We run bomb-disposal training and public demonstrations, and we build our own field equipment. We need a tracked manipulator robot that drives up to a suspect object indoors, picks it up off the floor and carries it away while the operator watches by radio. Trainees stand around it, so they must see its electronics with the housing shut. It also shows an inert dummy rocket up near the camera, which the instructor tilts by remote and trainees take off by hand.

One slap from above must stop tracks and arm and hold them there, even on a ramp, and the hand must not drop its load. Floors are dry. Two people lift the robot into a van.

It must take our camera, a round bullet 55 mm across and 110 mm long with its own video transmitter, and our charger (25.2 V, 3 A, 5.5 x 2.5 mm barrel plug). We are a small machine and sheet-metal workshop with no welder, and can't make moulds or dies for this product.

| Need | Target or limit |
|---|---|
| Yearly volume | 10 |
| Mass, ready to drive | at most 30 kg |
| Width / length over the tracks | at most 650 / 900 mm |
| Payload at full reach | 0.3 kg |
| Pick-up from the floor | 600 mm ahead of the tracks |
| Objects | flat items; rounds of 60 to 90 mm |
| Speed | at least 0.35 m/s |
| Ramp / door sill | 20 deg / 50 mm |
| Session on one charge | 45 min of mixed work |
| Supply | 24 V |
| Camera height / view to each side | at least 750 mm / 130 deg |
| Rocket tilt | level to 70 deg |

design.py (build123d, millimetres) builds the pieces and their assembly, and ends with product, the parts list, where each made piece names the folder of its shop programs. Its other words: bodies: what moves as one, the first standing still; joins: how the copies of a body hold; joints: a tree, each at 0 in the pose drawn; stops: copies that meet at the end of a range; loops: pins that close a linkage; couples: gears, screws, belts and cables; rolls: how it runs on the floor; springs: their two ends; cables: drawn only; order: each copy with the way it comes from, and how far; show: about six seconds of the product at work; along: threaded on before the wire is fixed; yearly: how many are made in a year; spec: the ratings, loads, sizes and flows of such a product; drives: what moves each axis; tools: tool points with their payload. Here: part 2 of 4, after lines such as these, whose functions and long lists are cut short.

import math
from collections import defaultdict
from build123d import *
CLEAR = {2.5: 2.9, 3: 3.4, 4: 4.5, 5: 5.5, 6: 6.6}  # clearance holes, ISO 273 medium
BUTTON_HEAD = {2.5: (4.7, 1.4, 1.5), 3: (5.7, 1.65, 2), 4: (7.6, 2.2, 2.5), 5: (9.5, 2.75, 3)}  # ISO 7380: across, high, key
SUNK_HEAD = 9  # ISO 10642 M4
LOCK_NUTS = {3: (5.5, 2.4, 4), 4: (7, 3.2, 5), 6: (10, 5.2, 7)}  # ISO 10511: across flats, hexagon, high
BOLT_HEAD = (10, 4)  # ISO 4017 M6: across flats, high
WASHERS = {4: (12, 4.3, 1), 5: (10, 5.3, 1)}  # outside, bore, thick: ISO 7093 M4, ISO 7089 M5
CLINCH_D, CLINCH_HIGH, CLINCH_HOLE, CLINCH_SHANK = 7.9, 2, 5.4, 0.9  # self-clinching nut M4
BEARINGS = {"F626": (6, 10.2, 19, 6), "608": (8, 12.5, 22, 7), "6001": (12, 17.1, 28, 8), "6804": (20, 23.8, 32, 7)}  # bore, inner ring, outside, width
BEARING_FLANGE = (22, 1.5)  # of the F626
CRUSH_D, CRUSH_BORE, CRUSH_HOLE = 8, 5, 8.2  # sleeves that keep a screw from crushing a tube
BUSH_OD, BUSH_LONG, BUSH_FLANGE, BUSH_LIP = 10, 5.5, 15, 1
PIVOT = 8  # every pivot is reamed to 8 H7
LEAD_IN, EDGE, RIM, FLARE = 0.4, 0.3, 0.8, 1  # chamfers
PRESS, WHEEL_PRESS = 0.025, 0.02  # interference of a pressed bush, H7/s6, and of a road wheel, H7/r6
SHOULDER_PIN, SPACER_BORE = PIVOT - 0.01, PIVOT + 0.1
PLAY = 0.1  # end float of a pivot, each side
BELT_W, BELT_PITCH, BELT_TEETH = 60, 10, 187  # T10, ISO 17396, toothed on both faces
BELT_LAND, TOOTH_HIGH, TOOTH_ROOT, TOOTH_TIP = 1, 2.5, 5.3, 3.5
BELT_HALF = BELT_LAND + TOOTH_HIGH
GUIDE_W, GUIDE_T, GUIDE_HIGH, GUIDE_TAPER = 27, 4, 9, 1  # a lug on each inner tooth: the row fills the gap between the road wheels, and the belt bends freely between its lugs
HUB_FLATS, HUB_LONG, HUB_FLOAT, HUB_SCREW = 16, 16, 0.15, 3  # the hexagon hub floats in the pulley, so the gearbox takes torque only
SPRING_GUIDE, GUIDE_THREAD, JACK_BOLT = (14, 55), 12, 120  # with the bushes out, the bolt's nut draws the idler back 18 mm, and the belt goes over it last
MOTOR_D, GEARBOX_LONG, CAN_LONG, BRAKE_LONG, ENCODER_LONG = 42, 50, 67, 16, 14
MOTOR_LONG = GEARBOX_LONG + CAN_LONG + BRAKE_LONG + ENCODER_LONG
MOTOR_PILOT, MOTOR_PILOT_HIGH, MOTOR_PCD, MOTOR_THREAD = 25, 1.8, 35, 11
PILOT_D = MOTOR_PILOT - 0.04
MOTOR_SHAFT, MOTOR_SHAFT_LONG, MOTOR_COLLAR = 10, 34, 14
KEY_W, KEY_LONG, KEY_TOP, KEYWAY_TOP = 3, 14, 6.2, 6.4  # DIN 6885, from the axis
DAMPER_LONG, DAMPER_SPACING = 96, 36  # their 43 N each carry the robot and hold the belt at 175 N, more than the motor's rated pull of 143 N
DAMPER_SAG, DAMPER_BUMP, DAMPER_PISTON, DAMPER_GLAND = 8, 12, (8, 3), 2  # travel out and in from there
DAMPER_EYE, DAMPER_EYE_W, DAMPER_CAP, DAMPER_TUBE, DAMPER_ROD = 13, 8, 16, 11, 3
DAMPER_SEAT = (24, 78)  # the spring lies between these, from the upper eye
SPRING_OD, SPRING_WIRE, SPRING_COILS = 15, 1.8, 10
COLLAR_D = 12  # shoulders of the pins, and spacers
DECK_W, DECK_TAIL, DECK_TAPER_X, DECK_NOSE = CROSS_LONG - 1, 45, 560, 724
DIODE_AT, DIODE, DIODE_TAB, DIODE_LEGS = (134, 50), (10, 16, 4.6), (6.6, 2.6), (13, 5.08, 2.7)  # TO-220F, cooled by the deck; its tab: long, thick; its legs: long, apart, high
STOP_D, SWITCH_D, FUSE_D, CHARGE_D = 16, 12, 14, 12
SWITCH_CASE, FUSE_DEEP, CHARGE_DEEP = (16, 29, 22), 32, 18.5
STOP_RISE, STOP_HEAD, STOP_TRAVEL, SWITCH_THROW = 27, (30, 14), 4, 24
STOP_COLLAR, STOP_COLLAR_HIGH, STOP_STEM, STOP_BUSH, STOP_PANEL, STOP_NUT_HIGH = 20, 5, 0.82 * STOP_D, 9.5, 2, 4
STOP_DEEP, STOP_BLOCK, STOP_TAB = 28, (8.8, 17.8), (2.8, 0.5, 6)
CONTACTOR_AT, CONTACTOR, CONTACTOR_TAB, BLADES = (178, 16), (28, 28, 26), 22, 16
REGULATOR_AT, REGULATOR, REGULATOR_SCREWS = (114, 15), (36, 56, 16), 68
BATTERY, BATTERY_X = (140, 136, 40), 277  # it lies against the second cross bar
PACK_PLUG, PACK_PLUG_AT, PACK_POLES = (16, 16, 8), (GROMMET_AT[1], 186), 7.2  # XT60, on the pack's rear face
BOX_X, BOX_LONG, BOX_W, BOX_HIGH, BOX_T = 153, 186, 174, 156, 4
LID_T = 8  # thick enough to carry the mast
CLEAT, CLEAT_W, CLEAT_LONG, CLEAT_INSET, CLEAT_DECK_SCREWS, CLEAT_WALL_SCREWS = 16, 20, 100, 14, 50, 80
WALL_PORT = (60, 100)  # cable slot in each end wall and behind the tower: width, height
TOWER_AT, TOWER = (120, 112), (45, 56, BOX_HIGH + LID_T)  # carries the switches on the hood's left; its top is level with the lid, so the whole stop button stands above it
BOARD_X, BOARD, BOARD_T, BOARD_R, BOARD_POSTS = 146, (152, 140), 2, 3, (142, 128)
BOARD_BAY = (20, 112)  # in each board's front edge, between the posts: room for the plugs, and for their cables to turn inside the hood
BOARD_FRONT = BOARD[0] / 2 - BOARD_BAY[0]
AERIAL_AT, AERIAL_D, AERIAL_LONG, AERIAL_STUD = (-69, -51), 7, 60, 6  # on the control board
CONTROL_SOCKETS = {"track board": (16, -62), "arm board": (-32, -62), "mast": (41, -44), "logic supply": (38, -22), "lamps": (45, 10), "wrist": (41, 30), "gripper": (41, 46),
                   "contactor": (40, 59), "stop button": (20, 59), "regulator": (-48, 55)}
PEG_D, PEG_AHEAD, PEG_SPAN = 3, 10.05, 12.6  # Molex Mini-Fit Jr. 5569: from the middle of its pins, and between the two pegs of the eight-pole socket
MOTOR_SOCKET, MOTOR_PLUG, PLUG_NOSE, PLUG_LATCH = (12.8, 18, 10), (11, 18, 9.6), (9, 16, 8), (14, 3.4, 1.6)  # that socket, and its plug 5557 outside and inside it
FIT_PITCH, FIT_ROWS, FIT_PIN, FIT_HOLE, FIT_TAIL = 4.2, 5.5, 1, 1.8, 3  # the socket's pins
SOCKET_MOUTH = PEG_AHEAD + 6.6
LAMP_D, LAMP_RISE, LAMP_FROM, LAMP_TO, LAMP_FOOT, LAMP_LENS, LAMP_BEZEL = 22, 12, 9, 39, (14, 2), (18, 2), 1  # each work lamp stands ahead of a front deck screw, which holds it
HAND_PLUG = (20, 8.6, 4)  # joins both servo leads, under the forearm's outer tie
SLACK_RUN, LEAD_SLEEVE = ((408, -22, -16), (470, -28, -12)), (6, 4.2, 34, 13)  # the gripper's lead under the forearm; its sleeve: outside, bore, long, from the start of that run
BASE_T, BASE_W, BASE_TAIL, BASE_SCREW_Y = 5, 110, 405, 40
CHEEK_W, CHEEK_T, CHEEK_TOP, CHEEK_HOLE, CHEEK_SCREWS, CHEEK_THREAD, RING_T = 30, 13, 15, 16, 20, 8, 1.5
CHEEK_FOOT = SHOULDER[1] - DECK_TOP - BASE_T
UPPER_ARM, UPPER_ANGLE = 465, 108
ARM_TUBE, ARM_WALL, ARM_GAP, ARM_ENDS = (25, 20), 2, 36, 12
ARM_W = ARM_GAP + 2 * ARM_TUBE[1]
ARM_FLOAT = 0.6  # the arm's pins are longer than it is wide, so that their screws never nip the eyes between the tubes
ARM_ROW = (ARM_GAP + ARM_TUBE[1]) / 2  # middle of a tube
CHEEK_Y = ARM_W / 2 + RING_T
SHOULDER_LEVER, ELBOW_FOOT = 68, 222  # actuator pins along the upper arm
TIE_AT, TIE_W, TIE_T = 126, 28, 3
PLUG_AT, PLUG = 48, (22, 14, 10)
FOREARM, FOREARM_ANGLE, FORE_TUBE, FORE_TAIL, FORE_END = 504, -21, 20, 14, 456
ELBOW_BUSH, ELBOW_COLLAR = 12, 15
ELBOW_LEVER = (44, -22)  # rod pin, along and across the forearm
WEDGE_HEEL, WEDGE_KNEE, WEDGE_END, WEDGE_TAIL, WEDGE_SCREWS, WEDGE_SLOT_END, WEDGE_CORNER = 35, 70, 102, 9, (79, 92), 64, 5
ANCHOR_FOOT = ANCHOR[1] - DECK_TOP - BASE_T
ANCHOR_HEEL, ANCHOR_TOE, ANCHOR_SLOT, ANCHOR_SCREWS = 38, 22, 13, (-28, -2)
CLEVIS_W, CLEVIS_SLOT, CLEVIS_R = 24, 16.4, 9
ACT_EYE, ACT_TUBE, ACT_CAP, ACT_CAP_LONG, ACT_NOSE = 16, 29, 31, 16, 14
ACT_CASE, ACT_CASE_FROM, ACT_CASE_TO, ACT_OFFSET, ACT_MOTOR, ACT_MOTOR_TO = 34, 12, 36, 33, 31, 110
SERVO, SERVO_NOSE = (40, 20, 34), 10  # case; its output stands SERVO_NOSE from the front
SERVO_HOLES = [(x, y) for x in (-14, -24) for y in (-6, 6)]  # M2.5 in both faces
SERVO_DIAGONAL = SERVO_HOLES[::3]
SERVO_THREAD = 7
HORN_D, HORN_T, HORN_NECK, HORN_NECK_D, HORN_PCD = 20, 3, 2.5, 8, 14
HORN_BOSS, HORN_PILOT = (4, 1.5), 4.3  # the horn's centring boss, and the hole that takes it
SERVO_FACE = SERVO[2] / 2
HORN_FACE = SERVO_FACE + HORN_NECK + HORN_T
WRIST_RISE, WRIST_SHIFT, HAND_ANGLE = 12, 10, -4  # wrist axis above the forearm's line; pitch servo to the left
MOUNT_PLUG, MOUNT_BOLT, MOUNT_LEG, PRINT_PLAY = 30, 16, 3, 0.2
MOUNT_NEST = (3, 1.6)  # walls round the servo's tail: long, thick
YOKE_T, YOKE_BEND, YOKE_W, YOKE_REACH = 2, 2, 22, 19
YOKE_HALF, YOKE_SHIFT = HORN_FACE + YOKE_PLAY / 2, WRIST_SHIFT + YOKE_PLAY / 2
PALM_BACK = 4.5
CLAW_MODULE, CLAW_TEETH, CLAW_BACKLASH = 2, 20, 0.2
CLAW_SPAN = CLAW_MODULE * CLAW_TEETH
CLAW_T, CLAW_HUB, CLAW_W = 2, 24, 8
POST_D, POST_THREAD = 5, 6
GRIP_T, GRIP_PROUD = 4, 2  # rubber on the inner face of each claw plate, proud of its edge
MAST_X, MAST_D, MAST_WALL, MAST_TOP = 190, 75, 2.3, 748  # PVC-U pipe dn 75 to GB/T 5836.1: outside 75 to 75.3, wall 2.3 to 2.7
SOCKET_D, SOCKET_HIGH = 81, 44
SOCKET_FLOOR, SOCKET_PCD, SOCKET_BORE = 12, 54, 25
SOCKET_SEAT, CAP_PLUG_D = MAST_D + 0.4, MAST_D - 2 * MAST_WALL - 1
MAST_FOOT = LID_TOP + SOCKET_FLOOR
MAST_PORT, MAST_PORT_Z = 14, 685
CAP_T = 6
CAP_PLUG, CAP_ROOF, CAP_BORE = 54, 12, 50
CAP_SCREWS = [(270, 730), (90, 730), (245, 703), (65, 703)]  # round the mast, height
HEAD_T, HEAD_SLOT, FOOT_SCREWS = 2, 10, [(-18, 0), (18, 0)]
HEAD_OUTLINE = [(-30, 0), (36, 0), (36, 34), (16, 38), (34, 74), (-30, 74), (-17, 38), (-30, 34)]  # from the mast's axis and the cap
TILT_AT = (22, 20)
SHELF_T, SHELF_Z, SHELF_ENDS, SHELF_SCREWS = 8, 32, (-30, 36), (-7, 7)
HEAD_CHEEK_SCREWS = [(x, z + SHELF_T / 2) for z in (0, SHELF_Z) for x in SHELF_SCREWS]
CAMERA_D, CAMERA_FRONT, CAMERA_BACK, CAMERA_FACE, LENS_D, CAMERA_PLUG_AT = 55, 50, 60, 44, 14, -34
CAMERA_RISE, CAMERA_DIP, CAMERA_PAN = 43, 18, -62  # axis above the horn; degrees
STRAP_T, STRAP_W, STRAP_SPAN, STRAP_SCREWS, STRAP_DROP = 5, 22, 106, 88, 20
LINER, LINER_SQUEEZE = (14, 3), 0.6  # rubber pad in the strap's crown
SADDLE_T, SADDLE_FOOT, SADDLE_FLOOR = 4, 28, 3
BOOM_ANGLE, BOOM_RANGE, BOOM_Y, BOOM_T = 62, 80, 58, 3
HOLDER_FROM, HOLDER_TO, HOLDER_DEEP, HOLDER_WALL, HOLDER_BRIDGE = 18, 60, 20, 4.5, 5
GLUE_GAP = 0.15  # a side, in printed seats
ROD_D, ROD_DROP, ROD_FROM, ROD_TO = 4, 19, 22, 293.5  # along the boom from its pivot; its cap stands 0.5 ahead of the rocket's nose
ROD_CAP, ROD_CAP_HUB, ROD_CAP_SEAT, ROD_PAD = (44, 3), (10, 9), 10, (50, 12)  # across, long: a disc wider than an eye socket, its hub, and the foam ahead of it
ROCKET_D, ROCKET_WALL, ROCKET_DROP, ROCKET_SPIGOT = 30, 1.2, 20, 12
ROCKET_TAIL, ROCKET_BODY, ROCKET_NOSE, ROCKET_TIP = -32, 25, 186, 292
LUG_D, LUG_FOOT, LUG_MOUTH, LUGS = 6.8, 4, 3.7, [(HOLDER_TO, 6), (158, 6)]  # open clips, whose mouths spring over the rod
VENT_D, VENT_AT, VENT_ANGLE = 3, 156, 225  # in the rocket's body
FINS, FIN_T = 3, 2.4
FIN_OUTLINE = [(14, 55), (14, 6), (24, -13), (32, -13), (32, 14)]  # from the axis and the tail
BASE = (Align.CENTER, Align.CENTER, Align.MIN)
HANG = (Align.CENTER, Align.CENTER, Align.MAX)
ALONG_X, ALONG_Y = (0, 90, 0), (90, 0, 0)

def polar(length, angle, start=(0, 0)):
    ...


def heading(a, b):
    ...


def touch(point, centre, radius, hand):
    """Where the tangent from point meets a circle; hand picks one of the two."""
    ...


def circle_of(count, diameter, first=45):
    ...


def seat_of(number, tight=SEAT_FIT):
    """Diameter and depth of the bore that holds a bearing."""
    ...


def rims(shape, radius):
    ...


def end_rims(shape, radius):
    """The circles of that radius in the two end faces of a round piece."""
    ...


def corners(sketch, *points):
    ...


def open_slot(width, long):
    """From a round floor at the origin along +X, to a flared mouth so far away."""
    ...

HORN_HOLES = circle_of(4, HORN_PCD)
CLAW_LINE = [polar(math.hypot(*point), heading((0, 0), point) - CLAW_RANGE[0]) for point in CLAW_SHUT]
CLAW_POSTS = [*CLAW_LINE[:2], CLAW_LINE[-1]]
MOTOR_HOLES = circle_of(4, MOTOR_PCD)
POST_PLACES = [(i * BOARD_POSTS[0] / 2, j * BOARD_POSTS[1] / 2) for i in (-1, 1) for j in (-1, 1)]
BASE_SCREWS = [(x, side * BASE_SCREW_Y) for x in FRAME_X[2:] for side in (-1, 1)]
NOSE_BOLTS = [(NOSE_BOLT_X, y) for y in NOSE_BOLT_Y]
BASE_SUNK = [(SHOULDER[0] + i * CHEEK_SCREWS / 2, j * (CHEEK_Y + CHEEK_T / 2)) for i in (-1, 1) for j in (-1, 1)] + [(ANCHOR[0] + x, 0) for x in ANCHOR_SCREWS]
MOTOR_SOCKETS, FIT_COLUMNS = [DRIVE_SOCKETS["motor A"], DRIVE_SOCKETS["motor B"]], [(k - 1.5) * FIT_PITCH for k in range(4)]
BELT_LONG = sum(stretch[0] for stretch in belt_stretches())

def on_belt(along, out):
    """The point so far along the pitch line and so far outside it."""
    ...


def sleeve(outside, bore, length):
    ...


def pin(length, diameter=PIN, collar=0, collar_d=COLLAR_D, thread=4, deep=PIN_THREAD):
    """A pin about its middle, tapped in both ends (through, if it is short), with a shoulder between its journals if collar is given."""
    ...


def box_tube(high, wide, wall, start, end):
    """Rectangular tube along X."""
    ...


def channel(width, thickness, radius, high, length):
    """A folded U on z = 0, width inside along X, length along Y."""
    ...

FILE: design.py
def make_side_wall():
    with BuildPart() as wall:
        with BuildSketch():
            Rectangle(BOX_LONG - 2 * BOX_T, BOX_HIGH, align=(Align.CENTER, Align.MIN))
        extrude(amount=BOX_T / 2, both=True)
    return wall.part


def make_left_side_wall():
    """The tower's leads pass its slot, which is open below."""
    with BuildPart() as wall:
        add(make_side_wall())
        with BuildSketch():
            with Locations((TOWER_AT[0] - BOX_X, 0)):
                SlotOverall(2 * WALL_PORT[1], WALL_PORT[0], rotation=90)
        extrude(amount=BOX_T, both=True, mode=Mode.SUBTRACT)
    return wall.part


def make_end_wall():
    """Its cable slot is open below, so that the hood lifts off the harness."""
    with BuildPart() as wall:
        with BuildSketch():
            Rectangle(BOX_W, BOX_HIGH, align=(Align.CENTER, Align.MIN))
            SlotOverall(2 * WALL_PORT[1], WALL_PORT[0], rotation=90, mode=Mode.SUBTRACT)
        extrude(amount=BOX_T / 2, both=True)
        with Locations(*[(side * CLEAT_WALL_SCREWS / 2, CLEAT / 2) for side in (-1, 1)]):
            Hole(CLEAR[4] / 2)
    return wall.part


def make_box_lid():
    with BuildPart() as lid:
        Box(BOX_LONG, BOX_W, LID_T, align=BASE)
        with Locations((MAST_X - BOX_X, 0)):
            Hole(SOCKET_BORE / 2)
            with Locations(*circle_of(4, SOCKET_PCD)):
                Hole(CLEAR[5] / 2)
        with Locations((BOARD_X + AERIAL_AT[0] - BOX_X, AERIAL_AT[1])):
            Hole(AERIAL_D / 2 + 1.5)
    return lid.part


def board_blank(*holes):
    with BuildPart() as board:
        with BuildSketch() as outline:
            Rectangle(*BOARD)
            with Locations((BOARD_FRONT, 0)):
                Rectangle(*BOARD_BAY, align=(Align.MIN, Align.CENTER), mode=Mode.SUBTRACT)
            fillet(outline.vertices(), BOARD_R)
        extrude(amount=BOARD_T)
        with Locations(*POST_PLACES):
            Hole(3.2 / 2)
        for place, diameter in holes:
            with Locations(place):
                Hole(diameter / 2)
    return board.part


def make_drive_board():
    pegs = [((x + PEG_AHEAD, y + end * PEG_SPAN / 2), PEG_D) for x, y in MOTOR_SOCKETS for end in (-1, 1)]
    return board_blank(*pegs, *[((x + row * FIT_ROWS / 2, y + column), FIT_HOLE) for x, y in MOTOR_SOCKETS for row in (-1, 1) for column in FIT_COLUMNS])


def make_arm_board():
    """The drive board's blank; its fuses and current limit are the actuators'."""
    return make_drive_board()


def make_control_board():
    x, y = CONTROL_SOCKETS["logic supply"]
    return board_blank((AERIAL_AT, AERIAL_STUD + 0.4), ((x + PEG_AHEAD, y), PEG_D))


# ================================================================ made pieces: arm
def make_arm_base():
    with BuildPart() as base:
        with BuildSketch():
            with Locations(((BASE_TAIL + DECK_NOSE) / 2, 0)):
                RectangleRounded(DECK_NOSE - BASE_TAIL, BASE_W, 5)
        extrude(amount=BASE_T)
        with Locations(*BASE_SCREWS):
            Hole(CLEAR[5] / 2)
        with Locations(*NOSE_BOLTS):
            Hole(CLEAR[4] / 2)
        with Locations(*[Plane((x, y, 0), z_dir=(0, 0, -1)) for x, y in BASE_SUNK]):
            CounterSinkHole(CLEAR[4] / 2, SUNK_HEAD / 2, BASE_T, 90)
    return base.part


def make_shoulder_cheek():
    """The face toward the arm, with the bearing's seat, is z = 0."""
    outside, width = seat_of("608")
    with BuildPart() as cheek:
        with BuildSketch() as outline:
            with Locations((0, -CHEEK_FOOT)):
                Rectangle(CHEEK_W, CHEEK_FOOT + CHEEK_TOP, align=(Align.CENTER, Align.MIN))
            fillet(outline.vertices().group_by(Axis.Y)[-1], 4)
        extrude(amount=-CHEEK_T)
        Hole(CHEEK_HOLE / 2)
        Hole(outside / 2, width)
        chamfer(end_rims(cheek.part, outside / 2), LEAD_IN)
        with Locations(*[Plane((end * CHEEK_SCREWS / 2, -CHEEK_FOOT, -CHEEK_T / 2), z_dir=(0, -1, 0)) for end in (-1, 1)]):
            Hole(4 / 2, CHEEK_THREAD)
    return cheek.part


def make_actuator_anchor():
    toe = (-ANCHOR_HEEL, ANCHOR_TOE - ANCHOR_FOOT)
    with BuildPart() as anchor:
        with BuildSketch():
            Polygon((-ANCHOR_HEEL, -ANCHOR_FOOT), (CLEVIS_R, -ANCHOR_FOOT), (CLEVIS_R, 0), touch(toe, (0, 0), CLEVIS_R, -1), toe, align=None)
            Circle(CLEVIS_R)
        extrude(amount=CLEVIS_W / 2, both=True)
        with Locations((0, -ANCHOR_SLOT)):
            Box(2 * ANCHOR_HEEL, ANCHOR_FOOT, CLEVIS_SLOT, align=(Align.CENTER, Align.MIN, Align.CENTER), mode=Mode.SUBTRACT)
        Hole(PIVOT / 2)
        chamfer(end_rims(anchor.part, PIVOT / 2), LEAD_IN)
        with Locations(*[Plane((x, -ANCHOR_FOOT, 0), z_dir=(0, -1, 0)) for x in ANCHOR_SCREWS]):
            Hole(4 / 2, CHEEK_THREAD)
    return anchor.part


def make_upper_arm_tube():
    with BuildPart() as tube:
        add(box_tube(*ARM_TUBE, ARM_WALL, -ARM_ENDS, UPPER_ARM + ARM_ENDS))
        with Locations(*[(x, 0) for x in (0, SHOULDER_LEVER, ELBOW_FOOT, UPPER_ARM)]):
            Hole(PIVOT / 2)
        with Locations(Plane((TIE_AT, ARM_TUBE[0] / 2, 0), z_dir=(0, 1, 0))):
            Hole(CLEAR[4] / 2)
            Hole(CRUSH_HOLE / 2, 2 * ARM_WALL)
    return tube.part


def make_tie_plate():
    with BuildPart() as tie:
        with BuildSketch():
            RectangleRounded(TIE_W, ARM_W, 2)
        extrude(amount=TIE_T)
        with GridLocations(0, 2 * ARM_ROW, 1, 2):
            Hole(CLEAR[4] / 2)
    return tie.part


def make_shoulder_pin():
    return pin(2 * (CHEEK_Y + BEARINGS["608"][3] - PLAY), SHOULDER_PIN)


def make_shoulder_spacer():
    return sleeve(COLLAR_D, SPACER_BORE, ARM_GAP)


def make_bearing_ring():
    return sleeve(COLLAR_D, SPACER_BORE, RING_T)


def make_arm_pin():
    return pin(ARM_W + ARM_FLOAT)


def make_clevis_pin():
    return pin(CLEVIS_W)


def make_forearm():
    with BuildPart() as tube:
        add(box_tube(FORE_TUBE, FORE_TUBE, ARM_WALL, -FORE_TAIL, FORE_END))
        Hole(ELBOW_BUSH / 2)
        with Locations(*[Plane((x, 0, 0), z_dir=(0, 1, 0)) for x in (*WEDGE_SCREWS, FORE_END - MOUNT_BOLT)]):
            Hole(CLEAR[4] / 2)
        with Locations(*[Plane((x, FORE_TUBE / 2, 0), z_dir=(0, 1, 0)) for x in WEDGE_SCREWS]):
            Hole(CRUSH_HOLE / 2, 2 * ARM_WALL)
    return tube.part


def make_elbow_bush():
    """Pressed through the forearm up to its collar."""
    half = ARM_GAP / 2 - PLAY
    with BuildPart() as bush:
        Cylinder((ELBOW_BUSH + PRESS) / 2, 2 * half)
        with Locations((0, 0, half)):
            Cylinder(ELBOW_COLLAR / 2, half - FORE_TUBE / 2, align=HANG)
        Hole(PIVOT / 2)
        chamfer([e for r in (ELBOW_BUSH + PRESS, ELBOW_COLLAR, PIVOT) for e in end_rims(bush.part, r / 2)], LEAD_IN)
    return bush.part


def make_elbow_clevis():
    """In the forearm's coordinates."""
    top, knee = -FORE_TUBE / 2, (WEDGE_KNEE, -FORE_TUBE / 2 - WEDGE_TAIL)
    with BuildPart() as clevis:
        with BuildSketch() as outline:
            Polygon((WEDGE_HEEL, top), (WEDGE_HEEL, ELBOW_LEVER[1]), touch(knee, ELBOW_LEVER, CLEVIS_R, -1), knee, (WEDGE_END, knee[1]), (WEDGE_END, top), align=None)
            fillet(corners(outline, knee), 7)
            with Locations(ELBOW_LEVER):
                Circle(CLEVIS_R)
        extrude(amount=CLEVIS_W / 2, both=True)
        with BuildSketch(Plane.XZ):
            RectangleRounded(2 * WEDGE_SLOT_END, CLEVIS_SLOT, WEDGE_CORNER)
        extrude(amount=2 * FORE_TUBE, mode=Mode.SUBTRACT)
        with Locations(ELBOW_LEVER):
            Hole(PIVOT / 2)
        chamfer(end_rims(clevis.part, PIVOT / 2), LEAD_IN)
        with Locations(*[Plane((x, 0, 0), z_dir=(0, 1, 0)) for x in WEDGE_SCREWS]):
            Hole(CLEAR[4] / 2)
    return clevis.part


def servo_room(mouth):
    """Section of a printed fork's slot, from its floor at the origin along +X to a flared mouth."""
    half = [(0, SERVO_FACE + PRINT_PLAY), (mouth - FLARE, SERVO_FACE + PRINT_PLAY), (mouth, SERVO_FACE + PRINT_PLAY + FLARE), (mouth + SERVO[0], SERVO_FACE + PRINT_PLAY + FLARE)]
    with BuildSketch() as room:
        Polygon(*[(x, -y) for x, y in half], *half[::-1], align=None)
    return room.sketch


def make_wrist_mount():
    """The wrist axis is Z; a plug for the forearm and a fork for the pitch servo."""
    half, back, end = SERVO[1] / 2, SERVO_NOSE - SERVO[0], FORE_END - FOREARM
    low, high, front = -WRIST_RISE - FORE_TUBE / 2, FORE_TUBE / 2 - WRIST_RISE, -HORN_D / 2 - 0.5
    plug = FORE_TUBE - 2 * ARM_WALL - 2 * PRINT_PLAY
    with BuildPart() as mount:
        with BuildSketch() as outline:
            Polygon((end, low), (end + 6, low), (back, -half), (front, -half), (front, half), (back - 4, half), (end, high), align=None)
            fillet(outline.vertices(), 1.5)
        extrude(amount=SERVO_FACE + MOUNT_LEG, both=True)
        with Locations((back, 0)):
            Box(2 * MOUNT_NEST[0], SERVO[1] + 2 * (PRINT_PLAY + MOUNT_NEST[1]), 2 * (SERVO_FACE + MOUNT_LEG))
        with BuildSketch(Plane.XZ):
            with Locations((back - PRINT_PLAY, 0)):
                add(servo_room(front - back + PRINT_PLAY))
        extrude(amount=half + PRINT_PLAY, both=True, mode=Mode.SUBTRACT)
        with Locations((end, -WRIST_RISE, WRIST_SHIFT)):
            Box(MOUNT_PLUG, plug, plug, align=(Align.MAX, Align.CENTER, Align.CENTER))
        chamfer(mount.faces().sort_by(Axis.X)[0].edges(), 1)
        with Locations(Plane((end - MOUNT_BOLT, 0, WRIST_SHIFT), z_dir=(0, 1, 0))):
            Hole(CLEAR[4] / 2)
        with Locations(*SERVO_DIAGONAL):
            Hole(CLEAR[2.5] / 2)
    return mount.part


def make_wrist_yoke():
    """The web, which carries the roll servo, lies on z = 0; the pitch axis runs along X. The horns' bosses slide into the slots."""
    with BuildPart() as yoke:
        add(channel(2 * YOKE_HALF, YOKE_T, YOKE_BEND, YOKE_REACH + YOKE_W, YOKE_W))
        with BuildSketch(Plane.YZ):
            SlotOverall(2 * YOKE_REACH + YOKE_W, YOKE_W, rotation=90)
            with Locations(Location((0, YOKE_REACH), 90)):
                add(open_slot(HORN_PILOT, YOKE_W / 2), mode=Mode.SUBTRACT)
                with Locations(*HORN_HOLES):
                    Circle(CLEAR[2.5] / 2, mode=Mode.SUBTRACT)
        extrude(amount=2 * YOKE_HALF, both=True, mode=Mode.INTERSECT)
        with Locations(*[(x + YOKE_SHIFT, y) for x, y in SERVO_HOLES]):
            Hole(CLEAR[2.5] / 2)
    return yoke.part


def make_palm():
    """X forward, Z up; the claws' pivots stand at y = +-CLAW_SPAN / 2."""
    half, pivot = SERVO[1] / 2, CLAW_SPAN / 2
    back, tail, mouth = -half - PALM_BACK, pivot + SERVO_NOSE - SERVO[0] - PRINT_PLAY, pivot - HORN_D / 2 - 0.5
    with BuildPart() as palm:
        with BuildSketch() as outline:
            Polygon((back, -pivot - half), (half, -pivot - half), (half, mouth), (back, mouth), align=None)
            fillet(outline.vertices().group_by(Axis.Y)[0], 5)
        extrude(amount=SERVO_FACE + MOUNT_LEG, both=True)
        with BuildSketch(Plane.YZ.offset(-half - PRINT_PLAY)):
            with Locations((tail, 0)):
                add(servo_room(mouth - tail))
        extrude(amount=SERVO[0], mode=Mode.SUBTRACT)
        with Locations((0, -pivot)):
            Cylinder(PIVOT, 2 * (HORN_FACE - PRINT_PLAY))
            Hole(PIVOT / 2 + 0.15)
        with Locations(*[(-y, pivot + x) for x, y in SERVO_DIAGONAL]):
            Hole(CLEAR[2.5] / 2)
        with Locations(*[Plane((-half, y, z), z_dir=(1, 0, 0)) for y, z in HORN_HOLES]):
            CounterBoreHole(CLEAR[2.5] / 2, 2.7, PALM_BACK - MOUNT_LEG, PALM_BACK)
        with Locations(Plane((-half, 0, 0), z_dir=(1, 0, 0))):
            Hole(HORN_PILOT / 2, PALM_BACK)
    return palm.part


def sector_tooth():
    """One involute tooth on +X, its flanks as arcs."""
    pitch = CLAW_SPAN / 2
    base, root, tip = pitch * math.cos(math.radians(20)), pitch - 1.25 * CLAW_MODULE, pitch + CLAW_MODULE
    involute = lambda r: math.tan(math.acos(base / r)) - math.acos(base / r)
    half = lambda r: math.degrees((math.pi * CLAW_MODULE - CLAW_BACKLASH) / (4 * pitch) + involute(pitch) - involute(r))
    with BuildSketch() as tooth:
        with BuildLine():
            for hand in (-1, 1):
                Line(polar(root - 1, hand * half(base)), polar(base, hand * half(base)))
                ThreePointArc(*[polar(r, hand * half(r)) for r in (base, pitch, tip)])
            Line(polar(tip, -half(tip)), polar(tip, half(tip)))
            Line(polar(root - 1, -half(base)), polar(root - 1, half(base)))
        make_face()
    return tooth.sketch


def claw_finger(width):
    """A strip along the claw's middle line."""
    with BuildSketch() as finger:
        for start, end in zip(CLAW_LINE, CLAW_LINE[1:]):
            SlotCenterPoint((Vector(start) + Vector(end)) / 2, end, width)
    return finger.sketch


def claw_outline(teeth):
    """The pivot is the origin, +Y is outward, and the sector faces -Y; teeth: their places in pitches from there."""
    root, step = CLAW_SPAN / 2 - 1.25 * CLAW_MODULE, 360 / CLAW_TEETH
    first, last = (-90 + step * k for k in (teeth[0] - 0.5, teeth[-1] + 0.5))
    with BuildSketch() as outline:
        Circle(CLAW_HUB / 2)
        with BuildLine():
            rim = CenterArc((0, 0), root, first, last - first)
            Polyline(rim @ 1, (0, 0), rim @ 0)
        make_face()
        with PolarLocations(0, len(teeth), first + step / 2, step * len(teeth)):
            add(sector_tooth())
        SlotCenterPoint(Vector(CLAW_POSTS[0]) / 2, CLAW_POSTS[0], CLAW_W)
        add(claw_finger(CLAW_W))
        with Locations(*CLAW_POSTS):
            Circle(CLEAR[3] / 2, mode=Mode.SUBTRACT)
    return outline.sketch


def make_driven_claw():
    with BuildPart() as claw:
        extrude(claw_outline((-2, -1, 0, 1)), amount=CLAW_T / 2, both=True, dir=(0, 0, 1))
        Hole(HORN_PILOT / 2)
        with Locations(*HORN_HOLES):
            Hole(CLEAR[2.5] / 2)
    return claw.part


def make_idle_claw():
    with BuildPart() as claw:
        extrude(claw_outline((-2.5, -1.5, -0.5, 0.5, 1.5)), amount=CLAW_T / 2, both=True, dir=(0, 0, 1))
        Hole(CLEAR[4] / 2)
    return claw.part


def make_claw_pin():
    return pin(2 * HORN_FACE)


def make_claw_post():
    return pin(2 * HORN_FACE, POST_D, thread=3, deep=POST_THREAD)


def make_grip_pad():
    with BuildPart() as grip:
        extrude(claw_finger(CLAW_W + 2 * GRIP_PROUD), amount=GRIP_T / 2, both=True, dir=(0, 0, 1))
        with Locations(*CLAW_POSTS):
            Hole(POST_D / 2)
    return grip.part


# ================================================================ made pieces: mast, head and boom
def make_mast_socket():
    with BuildPart() as socket:
        Cylinder(SOCKET_D / 2, SOCKET_HIGH, align=BASE)
        with Locations((0, 0, SOCKET_HIGH)):
            Hole(SOCKET_SEAT / 2, SOCKET_HIGH - SOCKET_FLOOR)
        Hole(SOCKET_BORE / 2)
        chamfer([e for d in (SOCKET_D, SOCKET_SEAT, SOCKET_BORE) for e in end_rims(socket.part, d / 2)], RIM)
        with Locations(*circle_of(4, SOCKET_PCD)):
            Hole(5 / 2)
    return socket.part


def round_the_mast(angle, radius, z):
    return Plane((*polar(radius, angle), z), z_dir=(*polar(1, angle), 0))


def make_mast():
    with BuildPart() as mast:
        Cylinder(MAST_D / 2, MAST_TOP - MAST_FOOT, align=BASE)
        Hole(MAST_D / 2 - MAST_WALL)
        with Locations(*[round_the_mast(angle, MAST_D / 2, z - MAST_FOOT) for angle, z in CAP_SCREWS]):
            Hole(CLEAR[4] / 2, 2 * MAST_WALL)
        with Locations(round_the_mast(180, MAST_D / 2, MAST_PORT_Z - MAST_FOOT)):
            Hole(MAST_PORT / 2, 2 * MAST_WALL)
    return mast.part


def make_mast_cap():
    """Its shoulder, which rests on the pipe, is z = 0."""
    plug = CAP_PLUG_D
    with BuildPart() as cap:
        Cylinder(MAST_D / 2, CAP_T, align=BASE)
        Cylinder(plug / 2, CAP_PLUG, align=HANG)
        chamfer(end_rims(cap.part, plug / 2) + end_rims(cap.part, MAST_D / 2), RIM)
        with Locations(Plane((0, 0, -CAP_PLUG), z_dir=(0, 0, -1))):
            Hole(CAP_BORE / 2, CAP_PLUG + CAP_T - CAP_ROOF)
        with Locations(*[(x, y, CAP_T) for x, y in FOOT_SCREWS]):
            Hole(4 / 2, CAP_ROOF)
        with Locations(*[round_the_mast(angle, plug / 2, z - MAST_TOP) for angle, z in CAP_SCREWS]):
            Hole(4 / 2, (plug - CAP_BORE) / 2 + 1)
    return cap.part


def make_head_cheek():
    with BuildPart() as cheek:
        with BuildSketch() as outline:
            Polygon(*HEAD_OUTLINE, align=None)
            fillet(outline.vertices(), 3)
            with Locations((TILT_AT[0] + HORN_D / 2, TILT_AT[1])):
                SlotCenterToCenter(HORN_D, HEAD_SLOT, mode=Mode.SUBTRACT)
        extrude(amount=HEAD_T / 2, both=True)
        with Locations(*[(TILT_AT[0] + x, TILT_AT[1] + z) for x, z in SERVO_DIAGONAL]):
            Hole(CLEAR[2.5] / 2)
        with Locations(*HEAD_CHEEK_SCREWS):
            Hole(CLEAR[3] / 2)
    return cheek.part


def head_plate():
    """Lies between the cheeks, and takes their screws."""
    with BuildPart() as plate:
        with Locations((sum(SHELF_ENDS) / 2, 0)):
            Box(SHELF_ENDS[1] - SHELF_ENDS[0], SERVO[2], SHELF_T, align=BASE)
        with Locations(*[Plane((x, side * SERVO_FACE, SHELF_T / 2), z_dir=(0, side, 0)) for x in SHELF_SCREWS for side in (-1, 1)]):
            Hole(3 / 2, POST_THREAD)
    return plate.part


def make_head_foot():
    with BuildPart() as foot:
        add(head_plate())
        with Locations(*[(x, y, SHELF_T) for x, y in FOOT_SCREWS]):
            CounterSinkHole(CLEAR[4] / 2, SUNK_HEAD / 2, SHELF_T, 90)
    return foot.part


def make_head_shelf():
    with BuildPart() as shelf:
        add(head_plate())
        with Locations(*SERVO_HOLES):
            Hole(CLEAR[2.5] / 2)
    return shelf.part


CAMERA_AXIS = Location((0, 0, CAMERA_RISE), (0, CAMERA_DIP, 0))  # on the pan horn; the camera looks along its X

def make_camera_saddle():
    """Stands on the pan horn at z = 0."""
    seat = -STRAP_DROP
    with BuildPart() as saddle:
        with BuildSketch():
            RectangleRounded(SADDLE_FOOT, CAMERA_D - 10, 4)
        extrude(amount=CAMERA_RISE)
        with Locations(CAMERA_AXIS):
            with Locations((0, 0, seat)):
                Box(2 * CAMERA_D, 2 * CAMERA_D, CAMERA_D, align=BASE, mode=Mode.SUBTRACT)
                Box(STRAP_W, STRAP_SPAN, SADDLE_T, align=HANG)
                with GridLocations(0, STRAP_SCREWS, 1, 2):
                    Hole(CLEAR[4] / 2, SADDLE_T)
            Cylinder(CAMERA_D / 2, 2 * CAMERA_D, rotation=ALONG_X, mode=Mode.SUBTRACT)
        with Locations(*[(x, y, CAMERA_RISE) for x, y in HORN_HOLES]):
            CounterBoreHole(CLEAR[2.5] / 2, 2.7, CAMERA_RISE - SADDLE_FLOOR)
        Hole(HORN_PILOT / 2)
    return saddle.part


def make_camera_strap():
    """About the camera's axis, X."""
    with BuildPart() as strap:
        with BuildSketch(Plane.YZ):
            Circle(CAMERA_D / 2 + STRAP_T)
            Rectangle(CAMERA_D + 2 * STRAP_T, STRAP_DROP, align=(Align.CENTER, Align.MAX))
            with Locations((0, -STRAP_DROP)):
                Rectangle(STRAP_SPAN, STRAP_T, align=(Align.CENTER, Align.MIN))
                Rectangle(STRAP_SPAN, CAMERA_D, align=(Align.CENTER, Align.MAX), mode=Mode.SUBTRACT)
            Circle(CAMERA_D / 2, mode=Mode.SUBTRACT)
            Rectangle(CAMERA_D, STRAP_DROP, align=(Align.CENTER, Align.MAX), mode=Mode.SUBTRACT)
            Rectangle(LINER[0] + 2 * PRINT_PLAY, CAMERA_D / 2 + LINER[1] - LINER_SQUEEZE, align=(Align.CENTER, Align.MIN), mode=Mode.SUBTRACT)
        extrude(amount=STRAP_W / 2, both=True)
        with GridLocations(0, STRAP_SCREWS, 1, 2):
            Hole(CLEAR[4] / 2)
    return strap.part


def make_camera_pad():
    with BuildPart() as pad:
        Box(STRAP_W - 2, *LINER, align=BASE)
    return pad.part


def make_boom_arm():
    """Lies on the tilt horn at z = 0; the launch rod runs along X."""
    low, out = -ROD_DROP - HOLDER_WALL, BOOM_Y - HORN_FACE
    with BuildPart() as arm:
        with BuildSketch():
            Circle(HORN_D / 2 + 2)
            heel, toe = (HOLDER_FROM, low), (HOLDER_TO, low + HOLDER_DEEP)
            Polygon(touch(heel, (0, 0), HORN_D / 2 + 2, -1), heel, (HOLDER_TO, low), toe, touch(toe, (0, 0), HORN_D / 2 + 2, 1), align=None)
        extrude(amount=BOOM_T)
        with BuildSketch(Plane.YZ.offset(HOLDER_FROM)) as holder:
            with Locations((low + HOLDER_DEEP, out + HOLDER_WALL)):  # an arch, under which the upper fin passes
                Rectangle(HOLDER_BRIDGE, out + HOLDER_WALL, align=(Align.MAX, Align.MAX))
                Rectangle(HOLDER_DEEP, 2 * HOLDER_WALL, align=(Align.MAX, Align.MAX))
            fillet(holder.vertices().group_by(Axis.Y)[-1], 3)
        extrude(amount=HOLDER_TO - HOLDER_FROM)
        with Locations(Plane((HOLDER_TO, -ROD_DROP, out), z_dir=(1, 0, 0))):
            Hole(ROD_D / 2 + GLUE_GAP, HOLDER_TO - ROD_FROM)
        Hole(HORN_PILOT / 2)
        with Locations(*HORN_HOLES):
            Hole(CLEAR[2.5] / 2)
    return arm.part


def make_launch_rod():
    with BuildPart() as rod:
        Cylinder(ROD_D / 2, ROD_TO - ROD_FROM, align=BASE)
        chamfer(rod.edges().filter_by(GeomType.CIRCLE), LEAD_IN)
    return rod.part


def make_rod_cap():
    """The hub's open end, which takes the launch rod, is z = 0."""
    (across, thick), (hub, long) = ROD_CAP, ROD_CAP_HUB
    with BuildPart() as cap:
        Cylinder(hub / 2, long + thick, align=BASE)
        with Locations((0, 0, long)):
            Cylinder(across / 2, thick, align=BASE)
        chamfer(rims(cap, across / 2), RIM)
        with Locations(Plane((0, 0, 0), z_dir=(0, 0, -1))):
            Hole(ROD_D / 2 + GLUE_GAP, ROD_CAP_SEAT)
    return cap.part


def make_rod_pad():
    with BuildPart() as pad:
        Cylinder(ROD_PAD[0] / 2, ROD_PAD[1], align=BASE)
    return pad.part


SPIGOT_R = ROCKET_D / 2 - ROCKET_WALL - GLUE_GAP


def make_rocket_body():
    """An inert dummy. Its clips, which hold the launch rod, stand at +Y and are open there."""
    with BuildPart() as body:
        Cylinder(ROCKET_D / 2, ROCKET_NOSE - ROCKET_BODY, align=BASE)
        for start, length in LUGS:
            with BuildSketch(Plane.XY.offset(start - ROCKET_BODY)):
                with Locations((0, ROCKET_DROP)):
                    Circle(LUG_D / 2)
                    Rectangle(LUG_FOOT, LUG_D, align=(Align.CENTER, Align.MAX))
                    Circle(ROD_D / 2 + PRINT_PLAY, mode=Mode.SUBTRACT)
                    Rectangle(LUG_MOUTH, LUG_D, align=(Align.CENTER, Align.MIN), mode=Mode.SUBTRACT)
            extrude(amount=length)
        Hole(ROCKET_D / 2 - ROCKET_WALL)
        with Locations(round_the_mast(VENT_ANGLE, ROCKET_D / 2, VENT_AT - ROCKET_BODY)):
            Hole(VENT_D / 2, 2 * ROCKET_WALL)
    return body.part


def make_rocket_nose():
    long, tip, inside = ROCKET_TIP - ROCKET_NOSE, 4, SPIGOT_R - ROCKET_WALL
    with BuildPart() as nose:
        with BuildSketch(Plane.XZ):
            with BuildLine():
                Polyline((inside, 0), (inside, -ROCKET_SPIGOT), (SPIGOT_R - 0.5, -ROCKET_SPIGOT), (SPIGOT_R, 1 - ROCKET_SPIGOT), (SPIGOT_R, 0), (ROCKET_D / 2, 0))
                ogive = TangentArc((ROCKET_D / 2, 0), (tip, long - tip), tangent=(0, 1))
                TangentArc((0, long), ogive @ 1, tangent=(1, 0))
                Polyline((0, long), (0, long - 2 * tip), (tip / 2, long - 2 * tip))
                TangentArc((inside, 0), (tip / 2, long - 2 * tip), tangent=(0, 1))
            make_face()
        revolve(axis=Axis.Z)
    return nose.part


def make_rocket_fins():
    long = ROCKET_BODY - ROCKET_TAIL
    with BuildPart() as can:
        with BuildSketch(Plane.XZ) as fin:
            Polygon(*FIN_OUTLINE, align=None)
            fillet(corners(fin, *FIN_OUTLINE[2:]), 4)
        blade = extrude(amount=FIN_T / 2, both=True, mode=Mode.PRIVATE)
        with PolarLocations(0, FINS):
            add(blade)
        Cylinder(ROCKET_D / 2, long, align=BASE)
        Cylinder(SPIGOT_R, long + ROCKET_SPIGOT, align=BASE)
        chamfer(end_rims(can.part, SPIGOT_R), 0.5)
        Hole(SPIGOT_R - ROCKET_WALL)
    return can.part


# ================================================================ bought parts
def make_button_screw(size, length):
    across, high, key = BUTTON_HEAD[size]
    with BuildPart() as screw:
        with BuildSketch(Plane.XZ):
            with BuildLine():
                Polyline((0.22 * across, high), (0, high), (0, -length), (0.38 * size, -length), (size / 2, 0.12 * size - length), (size / 2, 0), (across / 2, 0), (across / 2, 0.15 * high))
                ThreePointArc((across / 2, 0.15 * high), (0.39 * across, 0.67 * high), (0.22 * across, high))
            make_face()
        revolve(axis=Axis.Z)
        with BuildSketch(Plane.XY.offset(high)):
            RegularPolygon(key / 2, 6, major_radius=False)
        extrude(amount=-0.6 * high, mode=Mode.SUBTRACT)
    return screw.part


def make_jack_bolt():
    with BuildPart() as bolt:
        with BuildSketch():
            RegularPolygon(BOLT_HEAD[0] / 2, 6, major_radius=False)
        extrude(amount=BOLT_HEAD[1])
        Cylinder(6 / 2, JACK_BOLT, align=HANG)
    return bolt.part


def make_set_screw():
    with BuildPart() as screw:
        Cylinder(HUB_SCREW / 2, HUB_SCREW, align=HANG)
        chamfer(screw.edges().group_by(Axis.Z)[0], LEAD_IN)
        with BuildSketch():
            RegularPolygon(HUB_SCREW / 4, 6, major_radius=False)
        extrude(amount=-0.4 * HUB_SCREW, mode=Mode.SUBTRACT)
    return screw.part


def make_sunk_screw(length):
    with BuildPart() as screw:
        Cylinder(4 / 2, length, align=HANG)
        Cone(4 / 2, (SUNK_HEAD - 0.04) / 2, (SUNK_HEAD - 4.04) / 2, align=HANG)
        with BuildSketch():
            RegularPolygon(2.5 / 2, 6, major_radius=False)
        extrude(amount=-1.5, mode=Mode.SUBTRACT)
    return screw.part


def make_lock_nut(size):
    flats, hexagon, high = LOCK_NUTS[size]
    with BuildPart() as nut:
        with BuildSketch():
            RegularPolygon(flats / 2, 6, major_radius=False)
        extrude(amount=hexagon)
        Cylinder(flats / 2 - 0.2, high, align=BASE)
        Hole(size / 2)
    return nut.part


def ring(outside, bore, high):
    with BuildPart() as part:
        Cylinder(outside / 2, high, align=BASE)
        Hole(bore / 2)
    return part.part


def make_washer(size):
    return ring(*WASHERS[size])


def make_clinch_nut():
    with BuildPart() as nut:
        Cylinder(CLINCH_D / 2, CLINCH_HIGH, align=BASE)
        Cylinder(CLINCH_HOLE / 2, CLINCH_SHANK, align=HANG)
        Hole(4 / 2)
    return nut.part


def make_inner_ring(number):
    bore, between, _, width = BEARINGS[number]
    return ring(between, bore, width)


def make_outer_ring(number):
    _, between, outside, width = BEARINGS[number]
    return ring(outside, between + 0.1, width)


def make_flanged_ring(number):
    _, between, _, width = BEARINGS[number]
    with BuildPart() as outer:
        add(make_outer_ring(number))
        with Locations((0, 0, width)):
            Cylinder(BEARING_FLANGE[0] / 2, BEARING_FLANGE[1], align=HANG)
        Hole((between + 0.1) / 2)
    return outer.part


def make_flanged_bush():
    with BuildPart() as bush:
        Cylinder(BUSH_OD / 2, BUSH_LONG - BUSH_LIP, align=HANG)
        Cylinder(BUSH_FLANGE / 2, BUSH_LIP, align=BASE)
        Hole(PIVOT / 2)
        chamfer(end_rims(bush.part, BUSH_OD / 2) + [max(rims(bush, PIVOT / 2), key=lambda e: e.center().Z)], LEAD_IN)
    return bush.part


def make_track_belt():
    step = BELT_LONG / BELT_TEETH
    tooth = [(-TOOTH_ROOT / 2, BELT_LAND), (-TOOTH_TIP / 2, BELT_HALF), (TOOTH_TIP / 2, BELT_HALF), (TOOTH_ROOT / 2, BELT_LAND)]
    with BuildPart() as belt:
        with BuildSketch():
            for face, mode in ((1, Mode.ADD), (-1, Mode.SUBTRACT)):
                Polygon(*[on_belt(k * step + along, face * out) for k in range(BELT_TEETH) for along, out in tooth], align=None, mode=mode)
        extrude(amount=BELT_W)
        half = [(0, GUIDE_W / 2), (BELT_HALF, GUIDE_W / 2), (BELT_LAND + GUIDE_HIGH, GUIDE_W / 2 - GUIDE_TAPER)]
        with BuildSketch(Plane.XZ.offset(-GUIDE_T / 2)):
            Polygon(*[(x, -z) for x, z in half], *half[::-1], align=None)
        lug = extrude(amount=GUIDE_T, mode=Mode.PRIVATE)
        with Locations(*[Location((*on_belt(k * step, 0), BELT_W / 2), heading(on_belt(k * step, 0), on_belt(k * step, -1))) for k in range(BELT_TEETH)]):
            add(lug)
    return belt.part


def make_gear_motor():
    """The flange face is z = 0 and the shaft points up."""
    with BuildPart() as motor:
        Cylinder(MOTOR_D / 2, GEARBOX_LONG, align=HANG)
        chamfer(motor.edges().filter_by(GeomType.CIRCLE), 0.5)
        Cylinder(MOTOR_D / 2 - 0.5, GEARBOX_LONG + CAN_LONG, align=HANG)
        Cylinder(MOTOR_D / 2 - 1, MOTOR_LONG - ENCODER_LONG, align=HANG)  # brake
        Cylinder(MOTOR_D / 2 - 2, MOTOR_LONG, align=HANG)
        Cylinder(PILOT_D / 2, MOTOR_PILOT_HIGH, align=BASE)
        with Locations(*MOTOR_HOLES):
            Hole(4 / 2, MOTOR_THREAD)
        Cylinder(MOTOR_SHAFT / 2 + 0.05, 2 * MOTOR_THREAD, mode=Mode.SUBTRACT)
        with Locations((0, 0, 2 - MOTOR_THREAD)):
            Cylinder(MOTOR_COLLAR / 2 + 0.1, 4.2, mode=Mode.SUBTRACT)
    return motor.part


def make_motor_shaft():
    with BuildPart() as shaft:
        with Locations((0, 0, -MOTOR_THREAD)):
            Cylinder(MOTOR_SHAFT / 2 - 0.01, MOTOR_THREAD + MOTOR_SHAFT_LONG, align=BASE)
            Cylinder(MOTOR_COLLAR / 2, 4, align=BASE)
        chamfer(shaft.edges().group_by(Axis.Z)[-1], LEAD_IN)
        with BuildSketch(Plane.YZ):
            with Locations((0, MOTOR_SHAFT_LONG - 2 - KEY_LONG / 2)):
                SlotOverall(KEY_LONG, KEY_W - 0.02, rotation=90)
        extrude(amount=KEY_TOP)
    return shaft.part


def along_x(diameter, start, end, y=0):
    """A round length on an axis along X."""
    with BuildPart() as length:
        with Locations(((start + end) / 2, y)):
            Cylinder(diameter / 2, end - start, rotation=ALONG_X)
    return length.part


def make_damper_body():
    """The upper eye is the origin, and the rod leaves along +X."""
    end = DAMPER_SEAT[1] - DAMPER_BUMP
    with BuildPart() as body:
        Cylinder(DAMPER_EYE / 2, DAMPER_EYE_W)
        add([along_x(7, 0, 10), along_x(DAMPER_CAP, 9, 16), along_x(DAMPER_TUBE, 9, end), along_x(DAMPER_CAP, DAMPER_SEAT[0] - 4, DAMPER_SEAT[0])])
        add([along_x(DAMPER_PISTON[0] + 0.1, DAMPER_SEAT[0], end - DAMPER_GLAND), along_x(DAMPER_ROD + 0.1, DAMPER_SEAT[0], end)], mode=Mode.SUBTRACT)
        Hole(PIVOT / 2)
    return body.part


def make_damper_rod():
    piston = DAMPER_SEAT[1] - DAMPER_BUMP - DAMPER_GLAND - DAMPER_SAG
    with BuildPart() as rod:
        with Locations((DAMPER_LONG, 0)):
            Cylinder(DAMPER_EYE / 2, DAMPER_EYE_W)
        add([along_x(DAMPER_PISTON[0], piston - DAMPER_PISTON[1], piston), along_x(DAMPER_ROD, piston, DAMPER_SEAT[1]), along_x(SPRING_OD, DAMPER_SEAT[1], DAMPER_SEAT[1] + 2), along_x(7, DAMPER_SEAT[1], DAMPER_LONG)])
        with Locations((DAMPER_LONG, 0)):
            Hole(PIVOT / 2)
    return rod.part


def make_damper_spring():
    long, radius = DAMPER_SEAT[1] - DAMPER_SEAT[0], (SPRING_OD - SPRING_WIRE) / 2
    with BuildPart() as spring:
        with BuildLine():
            coil = Helix((long - SPRING_WIRE) / SPRING_COILS, long - SPRING_WIRE, radius, (0, 0, SPRING_WIRE / 2))
        with BuildSketch(Plane(coil @ 0, z_dir=coil % 0)):
            Circle(SPRING_WIRE / 2)
        sweep(is_frenet=True)
    return spring.part


def make_actuator(drawn_in):
    """The rear eye is the origin, the rod leaves along +X, and the motor lies at +Y."""
    tube_end = drawn_in - ACT_NOSE - ACT_CAP_LONG
    with BuildPart() as housing:
        with BuildSketch(Plane.YZ.offset(ACT_CASE_FROM)):
            with Locations((ACT_OFFSET / 2, 0)):
                SlotCenterToCenter(ACT_OFFSET, ACT_CASE)
        extrude(amount=ACT_CASE_TO - ACT_CASE_FROM)
        fillet(housing.edges().group_by(Axis.X)[0], 2)
        with BuildSketch(Plane.YZ.offset(ACT_CASE_TO - 8)):  # the gear case's joint
            with Locations((ACT_OFFSET / 2, 0)):
                SlotCenterToCenter(ACT_OFFSET, ACT_CASE + 1)
                SlotCenterToCenter(ACT_OFFSET, ACT_CASE - 1.2, mode=Mode.SUBTRACT)
        extrude(amount=0.8, mode=Mode.SUBTRACT)
        add([along_x(ACT_MOTOR, ACT_CASE_TO, ACT_MOTOR_TO, ACT_OFFSET), along_x(10, ACT_MOTOR_TO, ACT_MOTOR_TO + 2.5, ACT_OFFSET), along_x(ACT_TUBE, ACT_CASE_TO, tube_end)])
        fillet([e for e in rims(housing, ACT_MOTOR / 2) if e.center().X > ACT_MOTOR_TO - 1], 2.5)
        Cylinder(ACT_EYE / 2, ACT_EYE)
        Box(ACT_CASE_FROM, ACT_EYE, ACT_EYE, align=(Align.MIN, Align.CENTER, Align.CENTER))
        with Locations((ACT_CASE_FROM + 9, ACT_OFFSET + ACT_CASE / 2)):
            Cylinder(4, 8, rotation=ALONG_Y)  # cable grommet
        add(along_x(ACT_EYE + 0.2, ACT_CASE_TO, tube_end), mode=Mode.SUBTRACT)
        Hole(PIVOT / 2)
    return housing.part


def make_actuator_cap():
    with BuildPart() as cap:
        Cylinder(ACT_CAP / 2, ACT_CAP_LONG, align=BASE)
        fillet(cap.edges().group_by(Axis.Z)[-1], 2)
        Hole(ACT_EYE / 2 + 0.1)
    return cap.part


def make_actuator_rod(drawn_in):
    """Its eye is the origin."""
    with BuildPart() as rod:
        add(along_x(ACT_EYE, ACT_CASE_TO - drawn_in, ACT_EYE / 2))
        chamfer(rod.edges().group_by(Axis.X)[-1], 2)
        Hole(PIVOT / 2)
    return rod.part


def make_servo():
    with BuildPart() as case:
        with BuildSketch():
            with Locations((SERVO_NOSE - SERVO[0] / 2, 0)):
                RectangleRounded(*SERVO[:2], 1.5)
        extrude(amount=SERVO_FACE, both=True)
        with Locations(Plane((0, 0, SERVO_FACE)), Plane((0, 0, -SERVO_FACE), x_dir=(1, 0, 0), z_dir=(0, 0, -1))):
            Hole(HORN_NECK_D / 2 + 0.03, SERVO_THREAD + 3)
            with Locations(*SERVO_HOLES):
                Hole(2.5 / 2, SERVO_THREAD)
    return case.part


def make_servo_horn():
    with BuildPart() as horn:
        with Locations((0, 0, HORN_FACE)):
            Cylinder(HORN_D / 2, HORN_T, align=HANG)
            Cylinder(HORN_NECK_D / 2, HORN_T + HORN_NECK + SERVO_THREAD + 3, align=HANG)
            Cylinder(HORN_BOSS[0] / 2, HORN_BOSS[1], align=BASE)
            chamfer([e for d in (HORN_BOSS[0], HORN_D) for e in [max(rims(horn, d / 2), key=lambda e: e.center().Z)]], EDGE)
            with Locations(*HORN_HOLES):
                Hole(2.5 / 2, HORN_T)
    return horn.part


def make_camera():
    with BuildPart() as camera:
        add(along_x(CAMERA_D, -CAMERA_BACK, CAMERA_FRONT))
        fillet(camera.edges().group_by(Axis.X)[0], 6)
        fillet(camera.edges().group_by(Axis.X)[-1], 2.5)
        add(along_x(CAMERA_FACE, CAMERA_FRONT - 6, CAMERA_FRONT), mode=Mode.SUBTRACT)
        with Locations((CAMERA_PLUG_AT, -CAMERA_D / 2)):
            Cylinder(6, 6, rotation=ALONG_Y, mode=Mode.SUBTRACT)  # socket
    return camera.part


def make_camera_face():
    with BuildPart() as face:
        Cylinder(CAMERA_FACE / 2, 3, align=BASE)
        Cylinder(LENS_D / 2 + 2, 6, align=BASE)
        with Locations((0, 0, 3)):
            with PolarLocations(CAMERA_FACE / 2 - 6, 12):
                Cylinder(2, 3)  # infrared lamps
        Hole(LENS_D / 2)
    return face.part


def make_camera_lens():
    with BuildPart() as lens:
        Cylinder(LENS_D / 2, 5, align=BASE)
        fillet(lens.edges().group_by(Axis.Z)[-1], 2)
    return lens.part


def make_camera_plug():
    with BuildPart() as plug:
        Cylinder(6, 25, align=BASE)
        chamfer(plug.edges().group_by(Axis.Z)[-1], 1.5)
    return plug.part


def block(size, radius):
    with BuildPart() as case:
        with BuildSketch():
            RectangleRounded(*size[:2], radius)
        extrude(amount=size[2])
    return case.part


def make_battery():
    return block(BATTERY, 6)


def make_battery_plug():
    return block(PACK_PLUG, 1.5)


def make_lead_plug():
    return block(PLUG, 1.5)


def make_hand_plug():
    return block(HAND_PLUG, 0.5)


def make_lead_sleeve():
    return ring(*LEAD_SLEEVE[:3])


def make_motor_socket():
    """Stands on its board at z = 0, with the middle of its pins on the origin and its mouth toward +X."""
    long, wide, high = MOTOR_SOCKET
    with BuildPart() as header:
        with Locations((SOCKET_MOUTH, 0, high / 2)):
            Box(long, wide, high, align=(Align.MAX, Align.CENTER, Align.CENTER))
            Box(PLUG_NOSE[0], PLUG_NOSE[1] + 2 * PLAY, PLUG_NOSE[2] + 2 * PLAY, align=(Align.MAX, Align.CENTER, Align.CENTER), mode=Mode.SUBTRACT)
        with Locations(*[(PEG_AHEAD, end * PEG_SPAN / 2) for end in (-1, 1)]):
            Cylinder(PEG_D / 2 - PLAY, BOARD_T, align=HANG)
        for row in (-1, 1):
            x, top = row * FIT_ROWS / 2, (high - row * FIT_PITCH + FIT_PIN) / 2
            with Locations(*[(x, column, top) for column in FIT_COLUMNS]):
                Box(FIT_PIN, FIT_PIN, top + FIT_TAIL, align=HANG)
                Box(SOCKET_MOUTH - long - x, FIT_PIN, FIT_PIN, align=(Align.MIN, Align.CENTER, Align.MAX))
    return header.part


def make_motor_plug():
    """The socket's mouth is x = 0."""
    with BuildPart() as plug:
        Box(*MOTOR_PLUG, align=(Align.MIN, Align.CENTER, Align.CENTER))
        Box(*PLUG_NOSE, align=(Align.MAX, Align.CENTER, Align.CENTER))
        chamfer(plug.faces().sort_by(Axis.X)[0].edges(), LEAD_IN)
        with Locations((FIT_PITCH / 2, 0, MOTOR_PLUG[2] / 2)):
            Box(PLUG_LATCH[2], PLUG_LATCH[1], PLUG_LATCH[2], align=BASE)
            with Locations((0, 0, PLUG_LATCH[2])):
                Box(*PLUG_LATCH, align=BASE)
    return plug.part


def make_charging_diode():
    """Its screw stands on the origin, and its legs point along +Y."""
    (wide, long, high), (tab, thick), (leg, apart, rise) = DIODE, DIODE_TAB, DIODE_LEGS
    with BuildPart() as diode:
        with Locations((0, long - tab / 2)):
            Box(wide, long, thick, align=(Align.CENTER, Align.MAX, Align.MIN))
            Box(wide, long - tab, high, align=(Align.CENTER, Align.MAX, Align.MIN))
            with Locations(*[(end * apart / 2, 0, rise) for end in (-1, 1)]):
                Box(0.8, leg, 0.5, align=(Align.CENTER, Align.MIN, Align.CENTER))
        Hole(3.2 / 2)
    return diode.part


def make_work_lamp():
    """Its foot's screw stands on the origin, and it shines along +X."""
    wide, thick = LAMP_FOOT
    with BuildPart() as lamp:
        with Locations((0, 0, LAMP_RISE)):
            add(along_x(LAMP_D, LAMP_FROM, LAMP_TO))
            fillet(lamp.edges().group_by(Axis.X)[0], thick)
            add(along_x(LAMP_LENS[0], LAMP_TO - LAMP_BEZEL - LAMP_LENS[1], LAMP_TO - LAMP_BEZEL), mode=Mode.SUBTRACT)
            add(along_x(LAMP_LENS[0] - 2 * LAMP_BEZEL, LAMP_TO - LAMP_BEZEL, LAMP_TO), mode=Mode.SUBTRACT)
        with BuildSketch():
            SlotCenterPoint((LAMP_FROM, 0), (0, 0), wide)
        extrude(amount=thick)
        Hole(CLEAR[5] / 2)
    return lamp.part


def make_lamp_lens():
    with BuildPart() as lens:
        Cylinder(LAMP_LENS[0] / 2, LAMP_LENS[1], align=HANG)
    return lens.part


def make_contactor():
    with BuildPart() as contactor:
        add(block(CONTACTOR, 2))
        with Locations((0, CONTACTOR_TAB / 2 + 3)):
            Box(14, CONTACTOR_TAB + 6, 2, align=BASE)
        with Locations((0, CONTACTOR_TAB)):
            Hole(CLEAR[4] / 2)
        with Locations((0, 0, CONTACTOR[2])):
            with GridLocations(BLADES, BLADES, 2, 2):
                Box(6.3, 0.8, 8, align=BASE)  # blade terminals
    return contactor.part


def make_servo_regulator():
    with BuildPart() as regulator:
        add(block(REGULATOR, 2))
        Box(16, REGULATOR_SCREWS + 12, 2, align=BASE)
        with Locations((0, 0, REGULATOR[2])):
            with GridLocations(6, 0, 5, 1):
                Box(3, REGULATOR[1], 8, mode=Mode.SUBTRACT)  # cooling ribs
        with GridLocations(0, REGULATOR_SCREWS, 1, 2):
            Hole(CLEAR[4] / 2)
    return regulator.part


def make_panel_nut(thread, wall=2, high=3):
    with BuildPart() as nut:
        with BuildSketch():
            RegularPolygon(thread / 2 + wall, 6, major_radius=False)
        extrude(amount=high)
        Hole(thread / 2)
    return nut.part


def make_stop_button():
    """The collar sits on the panel at z = 0."""
    with BuildPart() as body:
        Cylinder(STOP_COLLAR / 2, STOP_COLLAR_HIGH, align=BASE)
        fillet(body.edges().group_by(Axis.Z)[-1], 1.2)
        Cylinder(STOP_D / 2, STOP_BUSH, align=HANG)
        with Locations((0, 0, STOP_COLLAR_HIGH)):
            Hole(STOP_STEM / 2 + 0.15, STOP_TRAVEL + 1)
    return body.part


def make_stop_mushroom():
    across, high = STOP_HEAD
    with BuildPart() as head:
        with Locations((0, 0, STOP_RISE)):
            Cylinder(across / 2, high, align=HANG)
        fillet(head.edges().group_by(Axis.Z)[-1], high / 2)
        fillet(head.edges().group_by(Axis.Z)[0], 1.5)
        with Locations((0, 0, STOP_COLLAR_HIGH - 0.8)):
            Cylinder(STOP_STEM / 2, STOP_RISE - STOP_COLLAR_HIGH - 2, align=BASE)
        with BuildSketch(Plane.XY.offset(STOP_RISE)):  # arrows that show the way to turn
            for angle in (0, 120, 240):
                SlotArc(CenterArc((0, 0), 0.19 * across, angle, 60), 0.035 * across)
                with Locations(Location(polar(0.19 * across, angle), angle + 30)):
                    RegularPolygon(0.07 * across, 3)
        extrude(amount=-0.7, mode=Mode.SUBTRACT)
    return head.part


def make_stop_nut():
    with BuildPart() as nut:
        with Locations((0, 0, -STOP_PANEL)):
            Cylinder(STOP_COLLAR / 2, STOP_NUT_HIGH, align=HANG)
        with PolarLocations(STOP_COLLAR / 2, 12):
            Hole(1)
        Hole(STOP_D / 2)
    return nut.part


def make_stop_contacts():
    with BuildPart() as contacts:
        with Locations((0, 0, -STOP_BUSH)):
            Box(STOP_COLLAR, STOP_COLLAR, 6, align=HANG)
            fillet(contacts.edges().filter_by(Axis.Z), 2)
        with Locations((0, 0, -STOP_DEEP)):
            with GridLocations(STOP_BLOCK[0], 0, 2, 1):
                Box(STOP_BLOCK[0] - 0.3, STOP_BLOCK[1], STOP_DEEP - STOP_BUSH - 6, align=BASE)
            with GridLocations(STOP_BLOCK[0], STOP_BLOCK[1] - 1.6 * STOP_TAB[0], 2, 2):
                Box(*STOP_TAB, align=HANG)
    return contacts.part


def make_main_switch():
    """The case lies behind the panel, which is z = 0."""
    with BuildPart() as switch:
        Box(*SWITCH_CASE, align=HANG)
        Cylinder(SWITCH_D / 2, 11, align=BASE)
        with Locations((0, 0, 7)):
            Sphere(4.05, mode=Mode.SUBTRACT)
            Cone(2, 5, 4, align=BASE, mode=Mode.SUBTRACT)
    return switch.part


def make_switch_lever():
    with BuildPart() as lever:
        Sphere(4)
        Cone(1.8, 2.4, 16, align=BASE)
        fillet(lever.edges().group_by(Axis.Z)[-1], 2)
    return lever.part
